**Interlock circuit board for a recirculating thermo chiller**

**Who and why**
- For makers of chillers that serve chip-making tools. Pump, heater and compressor may run only while their safety switches are closed, whatever the firmware does.
- 2,000 a year. Aim: €70 populated and tested.

**Function**
- Nine safety contacts, closed when healthy. Emergency stop, leak, level and pump overload stop everything. Flow and heater thermostat stop heater and compressor. Freeze, discharge pressure and winding temperature stop the compressor only.
- A dead controller stops all loads within 0.5 s.
- Loads ride through a 50 ms supply break. After a longer one, nothing restarts by itself.
- The controller's 5 V logic shares no copper with the 24 V side. No safety category is asked.

**Fits to (given)**
- Supply 24 V DC ±10 %; three 2.4 W contactor coils that hold down to 15 V.
- Seven M3 spacers. From the middle of the front pair, seen from the controller, in mm: (±69, 0), (±69, 88), (-5, 88), (38, 88), (54, 48).
- Controller sockets for 0.64 mm square pins at 2.54 mm: 2 x 20 centred at (-30.48, 0.7) and 2 x 13 at (39.37, 0.7). They take 6 to 8 mm of pin; their tops lie 16.3 mm from the board's near face.
- Ribbon sockets to IEC 60603-13, 14.5 mm high with strain relief: 20-way (switches) and 26-way (tool signals). Up to 2 N a contact, on or off.
- Harness plugs at 4.2 mm pitch: 2 x 2 supply, 2 x 7 contactors. Up to 5 N a contact.

**Limits**
- Within 170 x 110 mm, moving parts included.
- 50 mm from socket tops to the box cover, cables aside.
- At most 140 g.
- Dry cabinet air, 5 to 55 °C, no fan.

**Service**
- Ribbons stay locked on, and come free without tools or pulling the cable, at no more than 30 N a finger.
- The board is exchanged whole.

## Design

**What has to happen when a switch opens**

The interlock has to work without the firmware, so the nine contacts lie in one 24 V chain and the relay feeds are tapped from it. One master relay would be cheapest, but low flow would then stop the pump too, and the brief wants it running. I use three load relays, fed after the fourth, sixth and ninth contacts. Each relay's second pole feeds its contactor from the same tap, so an open contact takes the feed from both at once, even if the relay sticks. A fourth relay gives the tool its ready signal.

Each load relay starts on a short pulse and holds itself through its first pole. The holding current also needs a steady heartbeat from the controller. I estimate that a hung controller drops everything in about 0.3 s. Optocouplers carry every signal between the 5 V and 24 V sides. Since no safety category is asked, ordinary relays in one channel serve, and the price aim decides for them over safety relays.

**Fifty milliseconds without supply**

Relays and contactors together draw about 0.34 A. The worst case when new is a 21.6 V supply, less 0.5 V in the diode, and a capacitor 20 % low. The under-voltage stage may let go as early as 16 V, before the contactors do at 15 V. With 4,700 µF that gives 0.0047 x 0.8 x 5.1 / 0.34 = 56 ms. With 3,300 µF it would be 40 ms, so 4,700 µF at 50 V it is.

That capacitor is a nominal 22 x 50 mm can. Standing up, it would take 16.3 + 1.6 + 50 = 68 mm from the socket tops, and the cover is at 50. Several short cans could stand, but electrolytics are the parts that wear, and I would rather have one. So it lies down, 23 mm over its sleeve, with its leads bent into holes 10 mm apart. It weighs 25 g, too much to leave on two 1 mm leads, so a nylon tie goes round it and through two 3.2 mm holes. The vent faces the front edge, 10 mm away; only the pin tails stand before it, 1.4 mm high.

**Which side faces the controller**

The tall parts go on the side away from the controller. Between the boards no finger could reach the ribbons. The pins to the controller therefore stand on the solder side, 16.3 mm to the socket tops plus 7 mm of engagement.

A pin held only by the strip at its foot has 20.8 mm free. One newton at its tip would bend it 20.8³ / (3 x 110,000 x 0.014) = 1.9 mm, and 66 such pins would never find their sockets. I take bought stacking headers with a second strip, which keeps the pins on their grid and stops on the socket. These headers locate the card, so the M3 holes are 3.5 mm and leave 0.25 mm of float all round.

**Placing the plugs over the spacers**

The board is 150 x 100 mm, which puts the corner spacers 6 mm in from its edges. The 14-way contactor plug can push with 14 x 5 = 70 N. I centre its header at x = 16.5, midway between the rear spacers at -5 and 38. Taking only a 20 mm wide strip of board over that 43 mm span, it bends about 0.85 mm. The stress through a column of holes is 70 x 43 / 4 / 7.3 = 103 MPa. FR4 breaks at about 350 MPa, so it holds even if the edges of the holes double the stress. A 2.4 mm board would be stiffer but adds 12 cm³, or 22 g, and would break the 140 g limit. I stay at 1.6 mm.

The 26-way ribbon pushes with 52 N; its header sits 15 mm from the spacer at (54, 54), measured from the front edge. The 20-way header lies in front of it, close to the short stacking header, which rests on its socket.

Side by side, the two ribbon headers with their levers open would take 131 mm. That leaves 39 of the 170 for the capacitor and supply header, which need 34 before any gaps. One behind the other they take 70 mm, and the relays get the middle of the board.

**Getting a ribbon off without pulling it**

A plain shroud would hold the socket by contact friction alone, and it would come off by its cable. I put a lever at each end of the shroud. Upright, its hook stands 0.4 mm over the seated socket. Pressed outward through 40°, its foot lifts the socket 3.2 mm, and the rest is done by hand. Pushing the socket in swings the levers shut again.

Each lever lifts 26 N at an arm that grows from 3.9 to 4.8 mm, so at most 125 N mm. I estimate up to 95 N mm more for the detent that holds the lever at each end. A finger square on the middle of the pad has a 9.2 mm arm, so it needs at most about 24 N before friction.

Catalogue latch headers fit the same holes and would probably cost less at this number. Drawing our own keeps swing, hook and detent in my hands; the standard hole grid keeps the exchange open.

**Making it at 2,000 a year**

The price aim holds the board to two copper layers, with the surface-mount parts on one side so that it passes reflow once. It is drilled, plated, etched and routed. Pin holes are 1.02 mm for the 0.64 mm square pins, whose diagonal is 0.91.

Latch housings and levers are injection moulded in glass-filled PBT. It melts near 225 °C, below reflow heat. A plastic that survives reflow costs more, so the headers go in afterwards and only their tails meet the solder wave. Moulding asks for 0.6° of draft and a floor cored from below. The 46 ribbon pins are cold-headed brass, gilt over nickel at the tip and tinned below it.

Stacking headers, power headers, capacitor, relays, tie and the 1 x 8 mm spring pins for the levers are bought. The model leaves out the relays, the optocouplers and the other small parts, with their holes.

**Order of work**

1. Press the pins into the latch housings, set in the levers and drive their spring pins.
2. Reflow the small parts.
3. Insert leaded parts, power headers and latch headers from the component side; wave solder with the remaining holes masked.
4. Insert the stacking headers from the solder side; solder selectively.
5. Fit the capacitor and solder its leads. Its sleeve ends 1.4 mm from the nearest stacking tails, so it would block the solder nozzle if it came earlier.
6. Pull the tie tight, wash, and trip every channel.

**Check against the brief**

- Room: met. 152.3 x 100 mm with the levers open; one overhangs the board by 2.3 mm.
- Height: met. 16.3 + 1.6 + 27.1 = 45.0 mm, at the shut levers.
- Mass: met by estimate, 125 g; to be weighed.
- Switch groups: set by the circuit; to be tested by tripping every channel.
- Dead controller: about 0.3 s by estimate; to be tested.
- Supply break: 56 ms by calculation when new; to be tested. Ageing can cost the capacitor another 20 %, which leaves 45 ms, a miss. It must be larger, or the board be exchanged before then.
- No restart: not met by the board alone. A start line that sticks gives a new pulse when the 24 V returns, so before release the board must get a lockout that keeps each load off until its start line has let go. It is to be tested by cutting the 24 V with each start line held on. The model still lacks this lockout.
- Separate copper: to be kept by the routing, not in the model yet, with 3 mm between the two sides; to be tested. The capacitor's bare end comes within about 2 mm of the nearest logic tails, so it must move back 1.5 mm. 
- Fits: stacking pins, spacers, ribbon sockets and harness plugs all met on their given grids.
- Plug forces: estimated at the contactor header only, as if it stood on the line between its spacers; it stands 7 mm in front. All headers are to be tested.
- Ribbons: locked by the hooks. The levers lift the socket 3.2 mm of the 6 mm that the pins reach into it; for the rest a hand must grip the socket, not the cable. That can still take 52 N, or 26 N from each of two fingers besides their squeeze, so 30 N isn't shown there; the levers must lift farther unless the pull left at 3.2 mm proves low enough. The 24 N a finger is an estimate without friction; to be tested.
- Exchange: the board comes away whole after four plugs and seven screws; the force to draw its 66 pins is to be tested.
- 5 to 55 °C without a fan: to be tested. Relays and capacitors will wear first.
- Price: not costed; quotes must be set against the €70 before release. Two copper layers, ordinary relays, PBT and one reflow pass serve it; our own latch headers work against it.

One handling point remains. Shut levers stand 27.1 mm off the board and the tied capacitor 24, so the card must be lifted off a bench to shut them.

design.py (build123d, millimetres) builds the pieces and their assembly, and ends with product, the parts list, where each made piece names the folder of its shop programs. Its other words: bodies: what moves as one, the first standing still; joins: how the copies of a body hold; joints: a tree, each at 0 in the pose drawn; holds_by: the pair that keeps a setting, or hand, or load; lifted: off the floor for this move; stops: copies that meet at the end of a range; order: each copy with the way it comes from, and how far; show: about six seconds of the product at work; stands: false if it is held, hung or bolted down; mounted: what a wall, door or bench holds; part_of: the larger machine; in_place: wound, tied or threaded where it sits; yearly: how many are made in a year; spec: the ratings, loads, sizes and flows of such a product.

FILE: design.py
from math import acos, atan2, degrees, hypot, radians, tan

from build123d import *


PITCH, POST, POST_HOLE, TAIL = 2.54, 0.64, 1.02, 3  # IEC 60603-13 grid and square post
POINT_R, POINT_L = 0.15, 0.9
POST_SEAT, SEAT_LEAD = 0.62, 0.2  # moulded hole and the chamfer at its mouth
KNURL_L = 2.5  # on a ribbon pin, 0.72 over its crests
LONG, SHORT, SWITCH, TOOL, SUPPLY, CONTACTOR = 20, 13, 10, 13, 2, 7  # columns of the six headers
DRAFT = 0.6
SLOPE = tan(radians(DRAFT))

# Board: x from its middle, y from its front edge
BOARD_L, BOARD_T, MASK = 150, 1.6, "#45b884"
BOARD_W = 100
MOUNT_D, MOUNT_INSET = 3.5, 6  # for M3, with float: the stacking headers locate the card
MOUNTS = [(side * (BOARD_L / 2 - MOUNT_INSET), y)
          for y in (MOUNT_INSET, BOARD_W - MOUNT_INSET) for side in (-1, 1)]  # rear pair
MOUNTS += [(-5, BOARD_W - MOUNT_INSET), (38, BOARD_W - MOUNT_INSET),
           (54, 54)]  # for spacers that take the push of the rear plugs

# Stacking headers, at the two ends of one centred grid; columns: middle of the header
STACK_GRID, STACK_Y = 44, 6.7
STACKS = {n: (side * (STACK_GRID - n) * PITCH / 2, STACK_Y) for n, side in ((LONG, -1), (SHORT, 1))}
STACK_H, MATING_L = 16.3, 7
STRIP_H, STRIP_NOTCH, STAND_OFF, WASH_GAP = 2.5, 0.25, 0.35, 1.4

# Latch headers to IEC 60603-13, for the ribbons to the safety switches and to the tool; columns: middle of the header
RIBBON_X = 42.6
RIBBONS = {SWITCH: (RIBBON_X, 21.5), TOOL: (RIBBON_X, 44)}
SHROUD_W, SHROUD_H, TOWER_H, END_OUT = 8.4, 14.3, 18, 5
POCKET_W, POCKET_END, KEY_W, CONTACT_L = 6.4, 3.9, 4.1, 6
FLOOR_H, HOLLOW_H, WALL_OUT = 7, 3.5, 2.5  # top and underside of the floor, inside of the end wall
MOUTH_LEAD, MOUTH_H = 0.4, 1  # lead-in of pocket and key slot
MOUTH = [(FLOOR_H, 0), (SHROUD_H - MOUTH_H, 0), (SHROUD_H, MOUTH_LEAD), (TOWER_H, MOUTH_LEAD)]  # height, flare
PIVOT_OUT, PIVOT_H, PIVOT_HOLE = 6, 9.8, 1
PIVOT_D, PIVOT_WALL, PIVOT_L = 1.02, 0.2, 8  # ISO 8752 spring pin, 1.25 when free; drawn sprung in and unslit
RIB_W, RIB_T, MID_RIB_W = 2, 0.4, 0.9
TOWER = [(END_OUT, 0), (4.9, 7.6), (RIB_W / 2, TOWER_H), (-RIB_W / 2, TOWER_H), (-3.1, SHROUD_H)]  # out from the pivot, height
BOSS_W, BOSS_H, BOSS_HOLE, BOSS_HOLE_H = 4, 6.4, 2.5, 3.8
CROSS_HOLES = [(PIVOT_H, PIVOT_HOLE), (BOSS_HOLE_H, BOSS_HOLE)]
RECESS_H, RECESS_T, GROOVE_W, GROOVE_H, GROOVE_T = 5.3, 0.4, 1, 4.5, 1

# Latch lever, upright, about its pivot
LEVER_W, LEVER_PLAY, LEVER_SWING = 4.4, 0.2, 40
SLOT_W = LEVER_W + LEVER_PLAY
LEVER_BORE = 1.3  # runs free on the pin, which only the cheeks grip
TOE, SOLE, HEEL = (-3.9, FLOOR_H - PIVOT_H), -4.9, (4.6, 0.9)
HEEL_L, HEEL_LAND = 2, 1.6  # the land takes the gate
HEEL_FLAT = Vector(HEEL) - Vector(HEEL_L, 0).rotate(Axis.Z, LEVER_SWING)  # lies flat on the sill
PAD = [(2.4, 17.3), (-3, 13)]
HOOK_H = 12.1  # 0.4 over a seated socket, which is 14.5 high with its strain relief
FOOT = [(-1.8, 0), (-1.3, -2.5), (-1.6, TOE[1]), TOE, (TOE[0], -3.5), (-2.3, SOLE),
        (-1.2, SOLE)]  # lifts the socket out and swings clear of its end
SPUR = [(WALL_OUT, -4.4), (WALL_OUT, -2.8), (2.2, -2.3)]  # meets the end wall when shut
BACK = [(HEEL_FLAT.X, HEEL_FLAT.Y), HEEL, (HEEL[0], HEEL[1] + HEEL_LAND), (3, 3.4), (1.7, 7), (1.4, 11.4), (3.7, 16.6)]
HOOK_UNDERCUT = 0.2
HOOK = [(-3.5, HOOK_H), (-1.5, HOOK_H + HOOK_UNDERCUT)]
# Detent: a pip on each face spreads the cheeks, and clicks into their grooves when shut and past their edges when open
PIP, PIP_R, PIP_H = (-0.6, 5.4), 1.2, 0.4
PIP_Z = LEVER_W / 2 + PIP_H - PIP_R  # centre of the pip's sphere
GRIPS, GRIP_DEPTH = 7, 0.2
MARK_H, MARK_D, MARK_DEPTH = 9, 2, 0.1  # ejector pin's seat
SILL_H = PIVOT_H + Vector(HEEL).rotate(Axis.Z, -LEVER_SWING).Y  # stops the open lever's heel
LEDGE_H = PIVOT_H + SOLE  # stops the shut lever's sole
SLOT = [(-5.1, TOWER_H), (-4.9, LEDGE_H), (-1.6, LEDGE_H), (-1.5, HOLLOW_H), (WALL_OUT, HOLLOW_H), (2.6, SILL_H),
        (END_OUT, SILL_H), (END_OUT, TOWER_H)]  # out from the pivot, height

# Two-row power headers of 4.2 pitch; columns: middle of the header, turn
POWERS = {SUPPLY: (-64.7, 22, 90), CONTACTOR: (16.5, 87, 180)}
POWER_PITCH, POWER_ROWS, POWER_HOLE = 4.2, 5.5, 1.4
POWER_W, POWER_H, POWER_END = 9.6, 12.8, 2.7
POWER_RIB_W, POWER_RIB_T, POWER_RIB_Y = 1.4, 0.5, -2.9
CAVITY, CAVITY_DEPTH, CATCH_W = 3.8, 10, 3.4
CATCH = [(0, 0), (1.4, -2.6), (1.4, -3.4), (0, -3.4)]  # from the mouth's edge
POWER_POST, POWER_POST_H, POWER_TAIL, POWER_TAIL_D = 1.07, 10.5, 3.5, 0.9
FILLET_D, FILLET_TOP, FILLET_H = 2.5, 1, 1.4

# Hold-up capacitor, lying along y with its vent to the front
CAP_X, CAP_Y, CAP_R = -42, 10, 11.5  # case 22 x 50, at its largest size over the sleeve
SLEEVE_T, SLEEVE_MOUTH = 0.3, 19
CAN_R, CAN_L, CAN_EDGE = CAP_R - SLEEVE_T, 50, 0.8
VENT_L, VENT_W, VENT_DEPTH, VENT_TURN = 15.5, 0.6, 0.4, 26
BUNG_D, BUNG_T = 19.5, 5
BEAD_R, BEAD_BACK, BEAD_DEPTH = 1.5, 4, 0.6
LEAD_D, LEAD_SPAN, LEAD_OUT, LEAD_BEND, LEAD_HOLE = 1, 10, 4, 1.5, 1.3
LEAD_Y = CAP_Y + CAN_L + LEAD_OUT

# Cable tie
TIE_Y, TIE_W, TIE_T, TIE_ARCH, TIE_HEAD = 25, 2.5, 1, 1.4, (4.4, 4.6, 4.6)
TIE_SPAN, TIE_HOLE, TIE_HOLE_SPAN = 16, 3.2, 17.9

PARTS_Z = 2 * CAP_R + TIE_T
SOLDER_Z = PARTS_Z + BOARD_T
ON_BASE = (Align.CENTER, Align.CENTER, Align.MIN)


def post_grid(columns):
    return GridLocations(PITCH, PITCH, columns, 2)


def pivot_x(columns):
    return (columns - 1) * PITCH / 2 + PIVOT_OUT


def make_board():
    """Component side up, front edge on the x axis."""
    with BuildPart() as board:
        with BuildSketch(Plane((0, 0, BOARD_T), x_dir=(1, 0, 0), z_dir=(0, 0, -1))):
            Rectangle(BOARD_L, BOARD_W, align=(Align.CENTER, Align.MIN))
            with Locations(MOUNTS):
                Circle(MOUNT_D / 2, mode=Mode.SUBTRACT)
            for columns, at in (*STACKS.items(), *RIBBONS.items()):
                with Locations(at), post_grid(columns):
                    Circle(POST_HOLE / 2, mode=Mode.SUBTRACT)
            for columns, (x, y, turn) in POWERS.items():
                with Locations(Location((x, y), -turn)), GridLocations(POWER_PITCH, POWER_ROWS, columns, 2):
                    Circle(POWER_HOLE / 2, mode=Mode.SUBTRACT)
            for y, span, d in ((TIE_Y, TIE_HOLE_SPAN, TIE_HOLE), (LEAD_Y, LEAD_SPAN, LEAD_HOLE)):
                with Locations((CAP_X, y)), GridLocations(span, 0, 2, 1):
                    Circle(d / 2, mode=Mode.SUBTRACT)
        extrude(amount=BOARD_T)
    return board.part


def post_points(height):
    """Radius and z of the cone at each end of a pin."""
    return [(POINT_R, -TAIL), (POST, POINT_L - TAIL)], [(POST, height - POINT_L), (POINT_R, height)]


def make_post(height):
    """Square pin, pointed at both ends, with its tail below z = 0."""
    tail, tip = post_points(height)
    with BuildPart() as post:
        with Locations((0, 0, -TAIL)):
            Box(POST, POST, TAIL + height, align=ON_BASE)
        with BuildSketch(Plane.XZ):
            Polygon((0, -TAIL), *tail, *tip, (0, height), align=None)
        revolve(axis=Axis.Z, mode=Mode.INTERSECT)
    return post.part


def make_strip(columns):
    """Break-off insulator: a notch and a stand-off between every two columns."""
    with BuildPart() as strip:
        with BuildSketch(mode=Mode.PRIVATE) as cell:
            Rectangle(PITCH, 2 * PITCH)
            chamfer(cell.vertices(), STRIP_NOTCH)
        with BuildSketch():
            with GridLocations(PITCH, 0, columns, 1):
                add(cell.sketch)
            with post_grid(columns):
                Rectangle(POST_SEAT, POST_SEAT, mode=Mode.SUBTRACT)
        extrude(amount=STRIP_H)
        with GridLocations(PITCH, 0, columns, 1):
            Box(WASH_GAP, 2 * PITCH, STAND_OFF, align=ON_BASE, mode=Mode.SUBTRACT)
    return strip.part


def make_latch_housing(columns):
    pivot, face = pivot_x(columns), SHROUD_W / 2
    with BuildPart() as slot:
        with BuildSketch(Plane.XZ), Locations((pivot, 0)):
            Polygon(*SLOT, align=None)
        extrude(amount=face, both=True)
        with BuildSketch(Plane.YZ), Locations((0, TOWER_H)):
            depth = TOWER_H - HOLLOW_H
            Trapezoid(SLOT_W + 2 * depth * SLOPE, depth, 90 - DRAFT, rotation=180, align=(Align.CENTER, Align.MIN))
        extrude(amount=2 * pivot, mode=Mode.INTERSECT)
    with BuildPart() as housing:
        # One end: tower, lever slot, detent grooves, rib and cross holes
        with BuildSketch(Plane.XZ):
            Polygon((0, 0), *[(pivot + out, h) for out, h in TOWER], (0, SHROUD_H), align=None)
        extrude(amount=face, both=True)
        add(slot.part, mode=Mode.SUBTRACT)
        with Locations((pivot + PIP[0], 0, PIVOT_H + PIP[1] - PIP_R)), GridLocations(0, 2 * PIP_Z, 1, 2):
            Cone(PIP_R, PIP_R + depth * SLOPE, depth, align=ON_BASE, mode=Mode.SUBTRACT)
        with Locations((pivot, face)):
            Box(RIB_W, 2 * RIB_T, TOWER_H, align=ON_BASE)
            Box(BOSS_W, 2 * RIB_T, BOSS_H, align=ON_BASE)
        for h, d in CROSS_HOLES:
            with Locations(Pos(pivot, 0, h) * Rot(X=90)):
                Hole(d / 2)
        mirror(about=Plane.YZ)
        # Socket pocket, key slot and hollow under the floor
        for length, width, y in (((columns - 1) * PITCH + 2 * POCKET_END, POCKET_W, 0), (KEY_W, face, -face)):
            for h, flare in MOUTH:
                wider = 2 * (flare + (h - FLOOR_H) * SLOPE)
                with BuildSketch(Plane.XY.offset(h)), Locations((0, y)):
                    Rectangle(length + wider, width + wider)
            loft(ruled=True, mode=Mode.SUBTRACT)
        with BuildSketch():
            Rectangle(2 * (pivot + WALL_OUT + HOLLOW_H * SLOPE), SLOT_W + 2 * HOLLOW_H * SLOPE)
        extrude(amount=HOLLOW_H, taper=DRAFT, mode=Mode.SUBTRACT)
        # Middle rib and grooved recess
        with Locations((0, face)):
            Box(MID_RIB_W, 2 * RIB_T, SHROUD_H, align=ON_BASE)
            Box(columns * PITCH, 2 * RECESS_T, RECESS_H, align=ON_BASE, mode=Mode.SUBTRACT)
            with GridLocations(PITCH, 0, columns, 1):
                Box(GROOVE_W, 2 * GROOVE_T, GROOVE_H, align=ON_BASE, mode=Mode.SUBTRACT)
        with post_grid(columns):
            Box(POST_SEAT, POST_SEAT, FLOOR_H, align=ON_BASE, mode=Mode.SUBTRACT)
        floor = housing.faces().filter_by(Plane.XY).filter_by_position(Axis.Z, FLOOR_H - SEAT_LEAD, FLOOR_H + SEAT_LEAD)[0]
        chamfer(floor.inner_wires().edges(), SEAT_LEAD)
    return housing.part


def make_lever():
    """Lying flat: ejector foot, heel, detent pips, hook and ribbed finger pad."""
    pad = Edge.make_line(*PAD)
    with BuildPart() as lever:
        with BuildSketch():
            Polygon(*FOOT, *SPUR, *BACK, *PAD, *HOOK, align=None)
        extrude(amount=LEVER_W / 2, taper=DRAFT)
        with Locations((0, MARK_H, LEVER_W / 2)):
            Hole(MARK_D / 2, MARK_DEPTH)
        with Locations((*PIP, PIP_Z)):
            Sphere(PIP_R)
        mirror(about=Plane.XY)
        with Locations([pad @ (k / (GRIPS + 1)) for k in range(1, GRIPS + 1)]):
            Hole(GRIP_DEPTH)
        Hole(LEVER_BORE / 2)
    return lever.part


def make_pivot_pin():
    with BuildPart() as pin:
        Cylinder(PIVOT_D / 2, PIVOT_L)
        Hole(PIVOT_D / 2 - PIVOT_WALL)
    return pin.part


def make_power_pin():
    """The tail is set out from the post, to the board's wider row spacing."""
    with BuildPart() as pin:
        with Locations((0, POWER_PITCH / 2)):
            Box(POWER_POST, POWER_POST, POWER_POST_H, align=ON_BASE)
        chamfer(pin.edges().group_by(Axis.Z)[-1], POWER_POST / 3)
        with Locations((0, POWER_ROWS / 2)):
            Box(POWER_POST, POWER_POST, POWER_POST, align=ON_BASE)
            Cylinder(POWER_TAIL_D / 2, POWER_TAIL, align=(Align.CENTER, Align.CENTER, Align.MAX))
    return pin.part


def make_solder_fillet():
    with BuildPart() as solder:
        Cone(FILLET_D / 2, FILLET_TOP / 2, FILLET_H, align=ON_BASE)
        Hole(POWER_TAIL_D / 2)
    return solder.part


def power_pin_places(columns):
    return [at * Rot(Z=turn) for turn in (0, 180) for at in GridLocations(POWER_PITCH, 0, columns, 1)]


def make_power_housing(columns):
    length, pin = (columns - 1) * POWER_PITCH + 2 * POWER_END, make_power_pin()
    with BuildPart() as housing:
        with BuildSketch():
            Rectangle(length, POWER_W)
            with Locations((0, POWER_RIB_Y)):
                Rectangle(length + 2 * POWER_RIB_T, POWER_RIB_W)
        extrude(amount=POWER_H)
        with BuildSketch(Plane.YZ), Locations((POWER_W / 2, POWER_H)):
            Polygon(*CATCH, align=None)
        extrude(amount=CATCH_W / 2, both=True)
        with BuildSketch(Plane.XY.offset(POWER_H)), GridLocations(POWER_PITCH, POWER_PITCH, columns, 2):
            Rectangle(CAVITY, CAVITY)
        extrude(amount=-CAVITY_DEPTH, mode=Mode.SUBTRACT)
        with Locations(power_pin_places(columns)):
            add(pin, mode=Mode.SUBTRACT)
    return housing.part


def can_section(skin):
    """Half section of the can, or of a skin over it; the vent is at z = 0."""
    with BuildSketch(mode=Mode.PRIVATE) as section:
        with Locations((0, -skin)):
            Rectangle(CAN_R + skin, CAN_L + 2 * skin, align=Align.MIN)
        fillet(section.vertices().group_by(Axis.X)[-1], CAN_EDGE + skin)
        with Locations((CAN_R + BEAD_R - BEAD_DEPTH, CAN_L - BEAD_BACK)):
            Circle(BEAD_R - skin, mode=Mode.SUBTRACT)
    return section.sketch


def make_bung():
    with BuildPart() as bung:
        with Locations((0, 0, CAN_L - BUNG_T)):
            Cylinder(BUNG_D / 2, BUNG_T, align=ON_BASE)
    return bung.part


def make_capacitor():
    """Can with its scored vent and the seat of its bung."""
    bung = make_bung()
    with BuildPart() as can:
        with BuildSketch(Plane.XZ):
            add(can_section(0))
        revolve(axis=Axis.Z)
        with BuildSketch():
            for turn in (0, 90):
                SlotOverall(VENT_L, VENT_W, rotation=turn - VENT_TURN)
        extrude(amount=VENT_DEPTH, mode=Mode.SUBTRACT)
        add(bung, mode=Mode.SUBTRACT)
    return can.part


def make_lead():
    """Leaves the bung and is bent toward the board."""
    with BuildPart() as lead:
        with BuildLine(Plane.YZ):
            FilletPolyline((0, CAN_L), (0, CAN_L + LEAD_OUT), (-CAP_R - TAIL, CAN_L + LEAD_OUT), radius=LEAD_BEND)
        with BuildSketch(Plane.XY.offset(CAN_L)):
            Circle(LEAD_D / 2)
        sweep()
    return lead.part


def make_sleeve():
    with BuildPart() as sleeve:
        with BuildSketch(Plane.XZ):
            add(can_section(SLEEVE_T))
            add(can_section(0), mode=Mode.SUBTRACT)
        revolve(axis=Axis.Z)
        Hole(SLEEVE_MOUTH / 2)
    return sleeve.part


def make_cable_tie():
    """As pulled tight round the capacitor, whose axis is y, and through the board."""
    x, top = TIE_SPAN / 2, CAP_R + BOARD_T
    leaves = Vector(CAP_R, 0).rotate(Axis.Z, degrees(atan2(CAP_R, x) - acos(CAP_R / hypot(x, CAP_R))))
    with BuildPart() as tie:
        with BuildSketch(Plane.XZ):
            with BuildLine():
                ThreePointArc((-leaves.X, leaves.Y), (0, -CAP_R), leaves)
                ThreePointArc((x, top), (0, top + TIE_ARCH), (-x, top))
                for side in (-1, 1):
                    Polyline((side * leaves.X, leaves.Y), (side * x, CAP_R), (side * x, top))
            loop = make_face()
            offset(amount=TIE_T)
            add(loop, mode=Mode.SUBTRACT)
        extrude(amount=TIE_W / 2, both=True)
        with Locations((0, 0, top + TIE_ARCH)):
            Box(*TIE_HEAD, align=ON_BASE)
        fillet(tie.edges().group_by(Axis.Z)[-1], TIE_T / 2)
    return tie.part


def under(x, y, turn=0):
    """A place on the component side, which faces the floor."""
    return Pos(x, y, PARTS_Z) * Rot(X=180) * Rot(Z=turn)


stacks = {n: Pos(*at, SOLDER_Z) for n, at in STACKS.items()}
strips = [Pos(), Pos(Z=STACK_H) * Rot(X=180)]
ribbons = {n: under(*at) for n, at in RIBBONS.items()}
pivots = [at * Rot(Z=turn) * Pos(pivot_x(n), 0, PIVOT_H) * Rot(X=90) for n, at in ribbons.items() for turn in (180, 0)]
powers = {n: under(*at) for n, at in POWERS.items()}
on_pad = Pos(0, POWER_ROWS / 2, -BOARD_T) * Rot(X=180)
lying = Pos(CAP_X, CAP_Y, PARTS_Z - CAP_R) * Rot(X=-90)

if __name__ == "__main__":
    long_strip, short_strip, lever, pivot_pin = make_strip(LONG), make_strip(SHORT), make_lever(), make_pivot_pin()
    stacking_pin, ribbon_pin = make_post(STACK_H + MATING_L), make_post(FLOOR_H + CONTACT_L)
    power_pin, solder, lead = make_power_pin(), make_solder_fillet(), make_lead()
    assembly = Compound(children=[
        Pos(Z=SOLDER_Z) * Rot(X=180) * make_board(),  # Board-1
        *[stacks[LONG] * at * long_strip for at in strips],  # Long strip
        *[stacks[SHORT] * at * short_strip for at in strips],  # Short strip
        *[stacks[n] * at * stacking_pin for n in stacks for at in post_grid(n)],  # Stacking pin
        ribbons[SWITCH] * make_latch_housing(SWITCH),  # Switch housing-1
        ribbons[TOOL] * make_latch_housing(TOOL),  # Tool housing-1
        *[ribbons[n] * at * ribbon_pin for n in ribbons for at in post_grid(n)],  # Ribbon pin
        *[at * Rot(Z=-LEVER_SWING) * lever for at in pivots],  # Latch lever
        *[at * pivot_pin for at in pivots],  # Pivot pin
        powers[SUPPLY] * make_power_housing(SUPPLY),  # Supply header-1
        powers[CONTACTOR] * make_power_housing(CONTACTOR),  # Contactor header-1
        *[powers[n] * at * power_pin for n in powers for at in power_pin_places(n)],  # Power pin
        *[powers[n] * at * on_pad * solder for n in powers for at in power_pin_places(n)],  # Solder fillet
        lying * make_capacitor(),  # Capacitor-1
        lying * make_sleeve(),  # Capacitor sleeve-1
        lying * make_bung(),  # Capacitor bung-1
        *[lying * at * lead for at in GridLocations(LEAD_SPAN, 0, 2, 1)],  # Capacitor lead
        Pos(CAP_X, TIE_Y, PARTS_Z - CAP_R) * make_cable_tie(),  # Cable tie-1
    ])


def copies(piece, count, after=0):
    return [f"{piece}-{after + k + 1}" for k in range(count)]


STACK_PINS = {"Long strip": copies("Stacking pin", 2 * LONG), "Short strip": copies("Stacking pin", 2 * SHORT, 2 * LONG)}
RIBBON_PINS = {"Switch housing": copies("Ribbon pin", 2 * SWITCH), "Tool housing": copies("Ribbon pin", 2 * TOOL, 2 * SWITCH)}
POWER_PINS = {"Supply header": copies("Power pin", 2 * SUPPLY), "Contactor header": copies("Power pin", 2 * CONTACTOR, 2 * SUPPLY)}
PINS = {**STACK_PINS, **RIBBON_PINS, **POWER_PINS}
FILLETS = copies("Solder fillet", 2 * (SUPPLY + CONTACTOR))
LEADS = copies("Capacitor lead", 2)
LEVERS = {"Switch housing": (1, 2), "Tool housing": (3, 4)}
STACKER = "board stacking header, two rows, 2.54 mm pitch, two insulators, 3 A"
POWER = "wire-to-board header, two rows, 4.2 mm pitch, 9 A"
ELECTROLYTIC = "electrolytic capacitor 4700 uF 50 V, 22 x 50, leads at 10"
BLACK_PBT = {"material": "PBT-GF30 V0", "finish": "black plastic"}
CREAM_NYLON = {"material": "PA6", "finish": "#dedbb8 plastic"}
ABOVE, BELOW, FRONT = [{"from": way, "travel": 30} for way in ([0, 0, 1], [0, 0, -1], [0, -1, 0])]

product = {
    "name": "Thermo chiller interlock board",
    "yearly": 2000,
    "part_of": "thermo chiller",
    "stands": False,
    "mounted": ["Board-1", "Long strip-2", "Short strip-2"],  # on the chiller's seven spacers, and seated on the controller's sockets
    "pieces": {
        "Board": {"folder": "board", "material": "FR4", "finish": f"{MASK} plastic"},
        "Long strip": {"bought": STACKER, **BLACK_PBT},
        "Short strip": {"bought": STACKER, **BLACK_PBT},
        "Stacking pin": {"bought": STACKER, "material": "phosphor bronze", "finish": "gold"},
        "Switch housing": {"folder": "switch_housing", **BLACK_PBT},
        "Tool housing": {"folder": "tool_housing", **BLACK_PBT},
        "Ribbon pin": {"folder": "ribbon_pin", "material": "brass C260", "finish": "gold"},
        "Latch lever": {"folder": "latch_lever", **BLACK_PBT},
        "Pivot pin": {"bought": "spring pin ISO 8752 1 x 8", "material": "spring steel", "finish": "blackened steel"},
        "Supply header": {"bought": POWER, **CREAM_NYLON},
        "Contactor header": {"bought": POWER, **CREAM_NYLON},
        "Power pin": {"bought": POWER, "material": "brass C260", "finish": "tin"},
        # Every tail and lead has a fillet; only the power pins' large ones are pieces
        "Solder fillet": {"bought": "lead-free solder SnAg3Cu0.5", "finish": "tin", "grams": 0.02},
        "Capacitor": {"bought": ELECTROLYTIC, "finish": "aluminium", "grams": 25},
        "Capacitor sleeve": {"bought": ELECTROLYTIC, "material": "PET", "finish": "black plastic"},
        "Capacitor bung": {"bought": ELECTROLYTIC, "material": "rubber EPDM", "finish": "black rubber"},
        "Capacitor lead": {"bought": ELECTROLYTIC, "material": "copper", "finish": "tin"},
        "Cable tie": {"bought": "nylon cable tie, 2.5 mm wide", "material": "PA6", "finish": "#eef0dc plastic"},
    },
    "bodies": {"card": ["Board-1"], **{f"lever {k}": [f"Latch lever-{k}"] for pair in LEVERS.values() for k in pair}},
    # The ribbon pins hold by their knurls, 0.1 over the seats and drawn plain
    "joins": [*[[pin, f"{holder}-1", "press"] for holder, pins in PINS.items() for pin in pins],
              *[[pin, f"{strip}-2", "press"] for strip, pins in STACK_PINS.items() for pin in pins],
              *[[pin, "Board-1", "solder"] for pins in PINS.values() for pin in pins],
              *[[f"Pivot pin-{k}", f"{housing}-1", "press"] for housing, pair in LEVERS.items() for k in pair],
              *[[joint, f"Power pin-{k}", "solder"] for k, joint in enumerate(FILLETS, 1)],
              *[[lead, "Board-1", "solder"] for lead in LEADS],
              ["Cable tie-1", "Capacitor sleeve-1", "tie"], ["Cable tie-1", "Board-1", "tie"]],  # locked by its pawl
    # 0 is open; shut levers stand higher than the capacitor, so the card is lifted off a bench to shut them
    "joints": [{"name": f"latch {k}", "type": "hinge", "on": "card", "moves": f"lever {k}", "at": pivots[k - 1].position,
                "axis": pivots[k - 1].z_axis.direction, "range": [0, LEVER_SWING], "lifted": True,
                "holds_by": [f"Latch lever-{k}", f"{housing}-1"]} for housing, pair in LEVERS.items() for k in pair],
    "stops": [{"joint": f"latch {k}", "at": end, "between": [f"Latch lever-{k}", f"{housing}-1"]}
              for housing, pair in LEVERS.items() for k in pair for end in (0, LEVER_SWING)],
    "order": [*[{"group": f"{housing} assembly", "steps": [
                  {"put": [f"{housing}-1"]}, {"put": RIBBON_PINS[housing], **BELOW},
                  {"put": [f"Latch lever-{k}" for k in pair], **BELOW},
                  {"put": [f"Pivot pin-{k}" for k in pair], **FRONT}]} for housing, pair in LEVERS.items()],
              {"put": ["Board-1"]},
              *[{"put": [f"{header}-1", *pins], **BELOW} for header, pins in POWER_PINS.items()],
              *[{"put": [f"@{housing} assembly"], **BELOW} for housing in LEVERS],
              {"put": FILLETS, "in_place": "poured"},  # left by the solder wave
              *[{"put": [*copies(strip, 2), *pins], **ABOVE} for strip, pins in STACK_PINS.items()],
              # The capacitor comes last, since it covers the way to the stacking pins' tails
              {"put": ["Capacitor-1", "Capacitor sleeve-1", "Capacitor bung-1", *LEADS], **BELOW},
              {"put": ["Cable tie-1"], "in_place": "tied"}],
    "show": [*[{"move": {f"latch {k}": LEVER_SWING for k in pair}, "seconds": 1.2} for pair in LEVERS.values()],
             {"light": True, "seconds": 2}, {"light": False, "seconds": 0.4},
             {"move": {f"latch {k}": 0 for pair in LEVERS.values() for k in pair}, "seconds": 1.2}],
    # The watts are the card's own at 26.4 V; a further 7 W pass through it to the contactor coils
    "spec": {"size": [152, 100, 49], "grams": 125, "volts": 24, "watts": 3, "range_c": [5, 55],
             "loads": [{"joint": "latch 1", "newtons": 30},
                       {"on": "Tool housing-1", "newtons": 52, "way": [0, 0, 1]},
                       {"on": "Contactor header-1", "newtons": 70, "way": [0, 0, 1]}],
             "mates": [["Long strip-2", "2 x 20 posts 0.64 square at 2.54"],
                       ["Short strip-2", "2 x 13 posts 0.64 square at 2.54"],
                       ["Switch housing-1", "IEC 60603-13 20-way"], ["Tool housing-1", "IEC 60603-13 26-way"],
                       ["Supply header-1", "2 x 2 receptacle at 4.2"], ["Contactor header-1", "2 x 7 receptacle at 4.2"],
                       ["Board-1", "holes 138 x 88"]]},  # the corner four; MOUNTS places the other three spacers
}
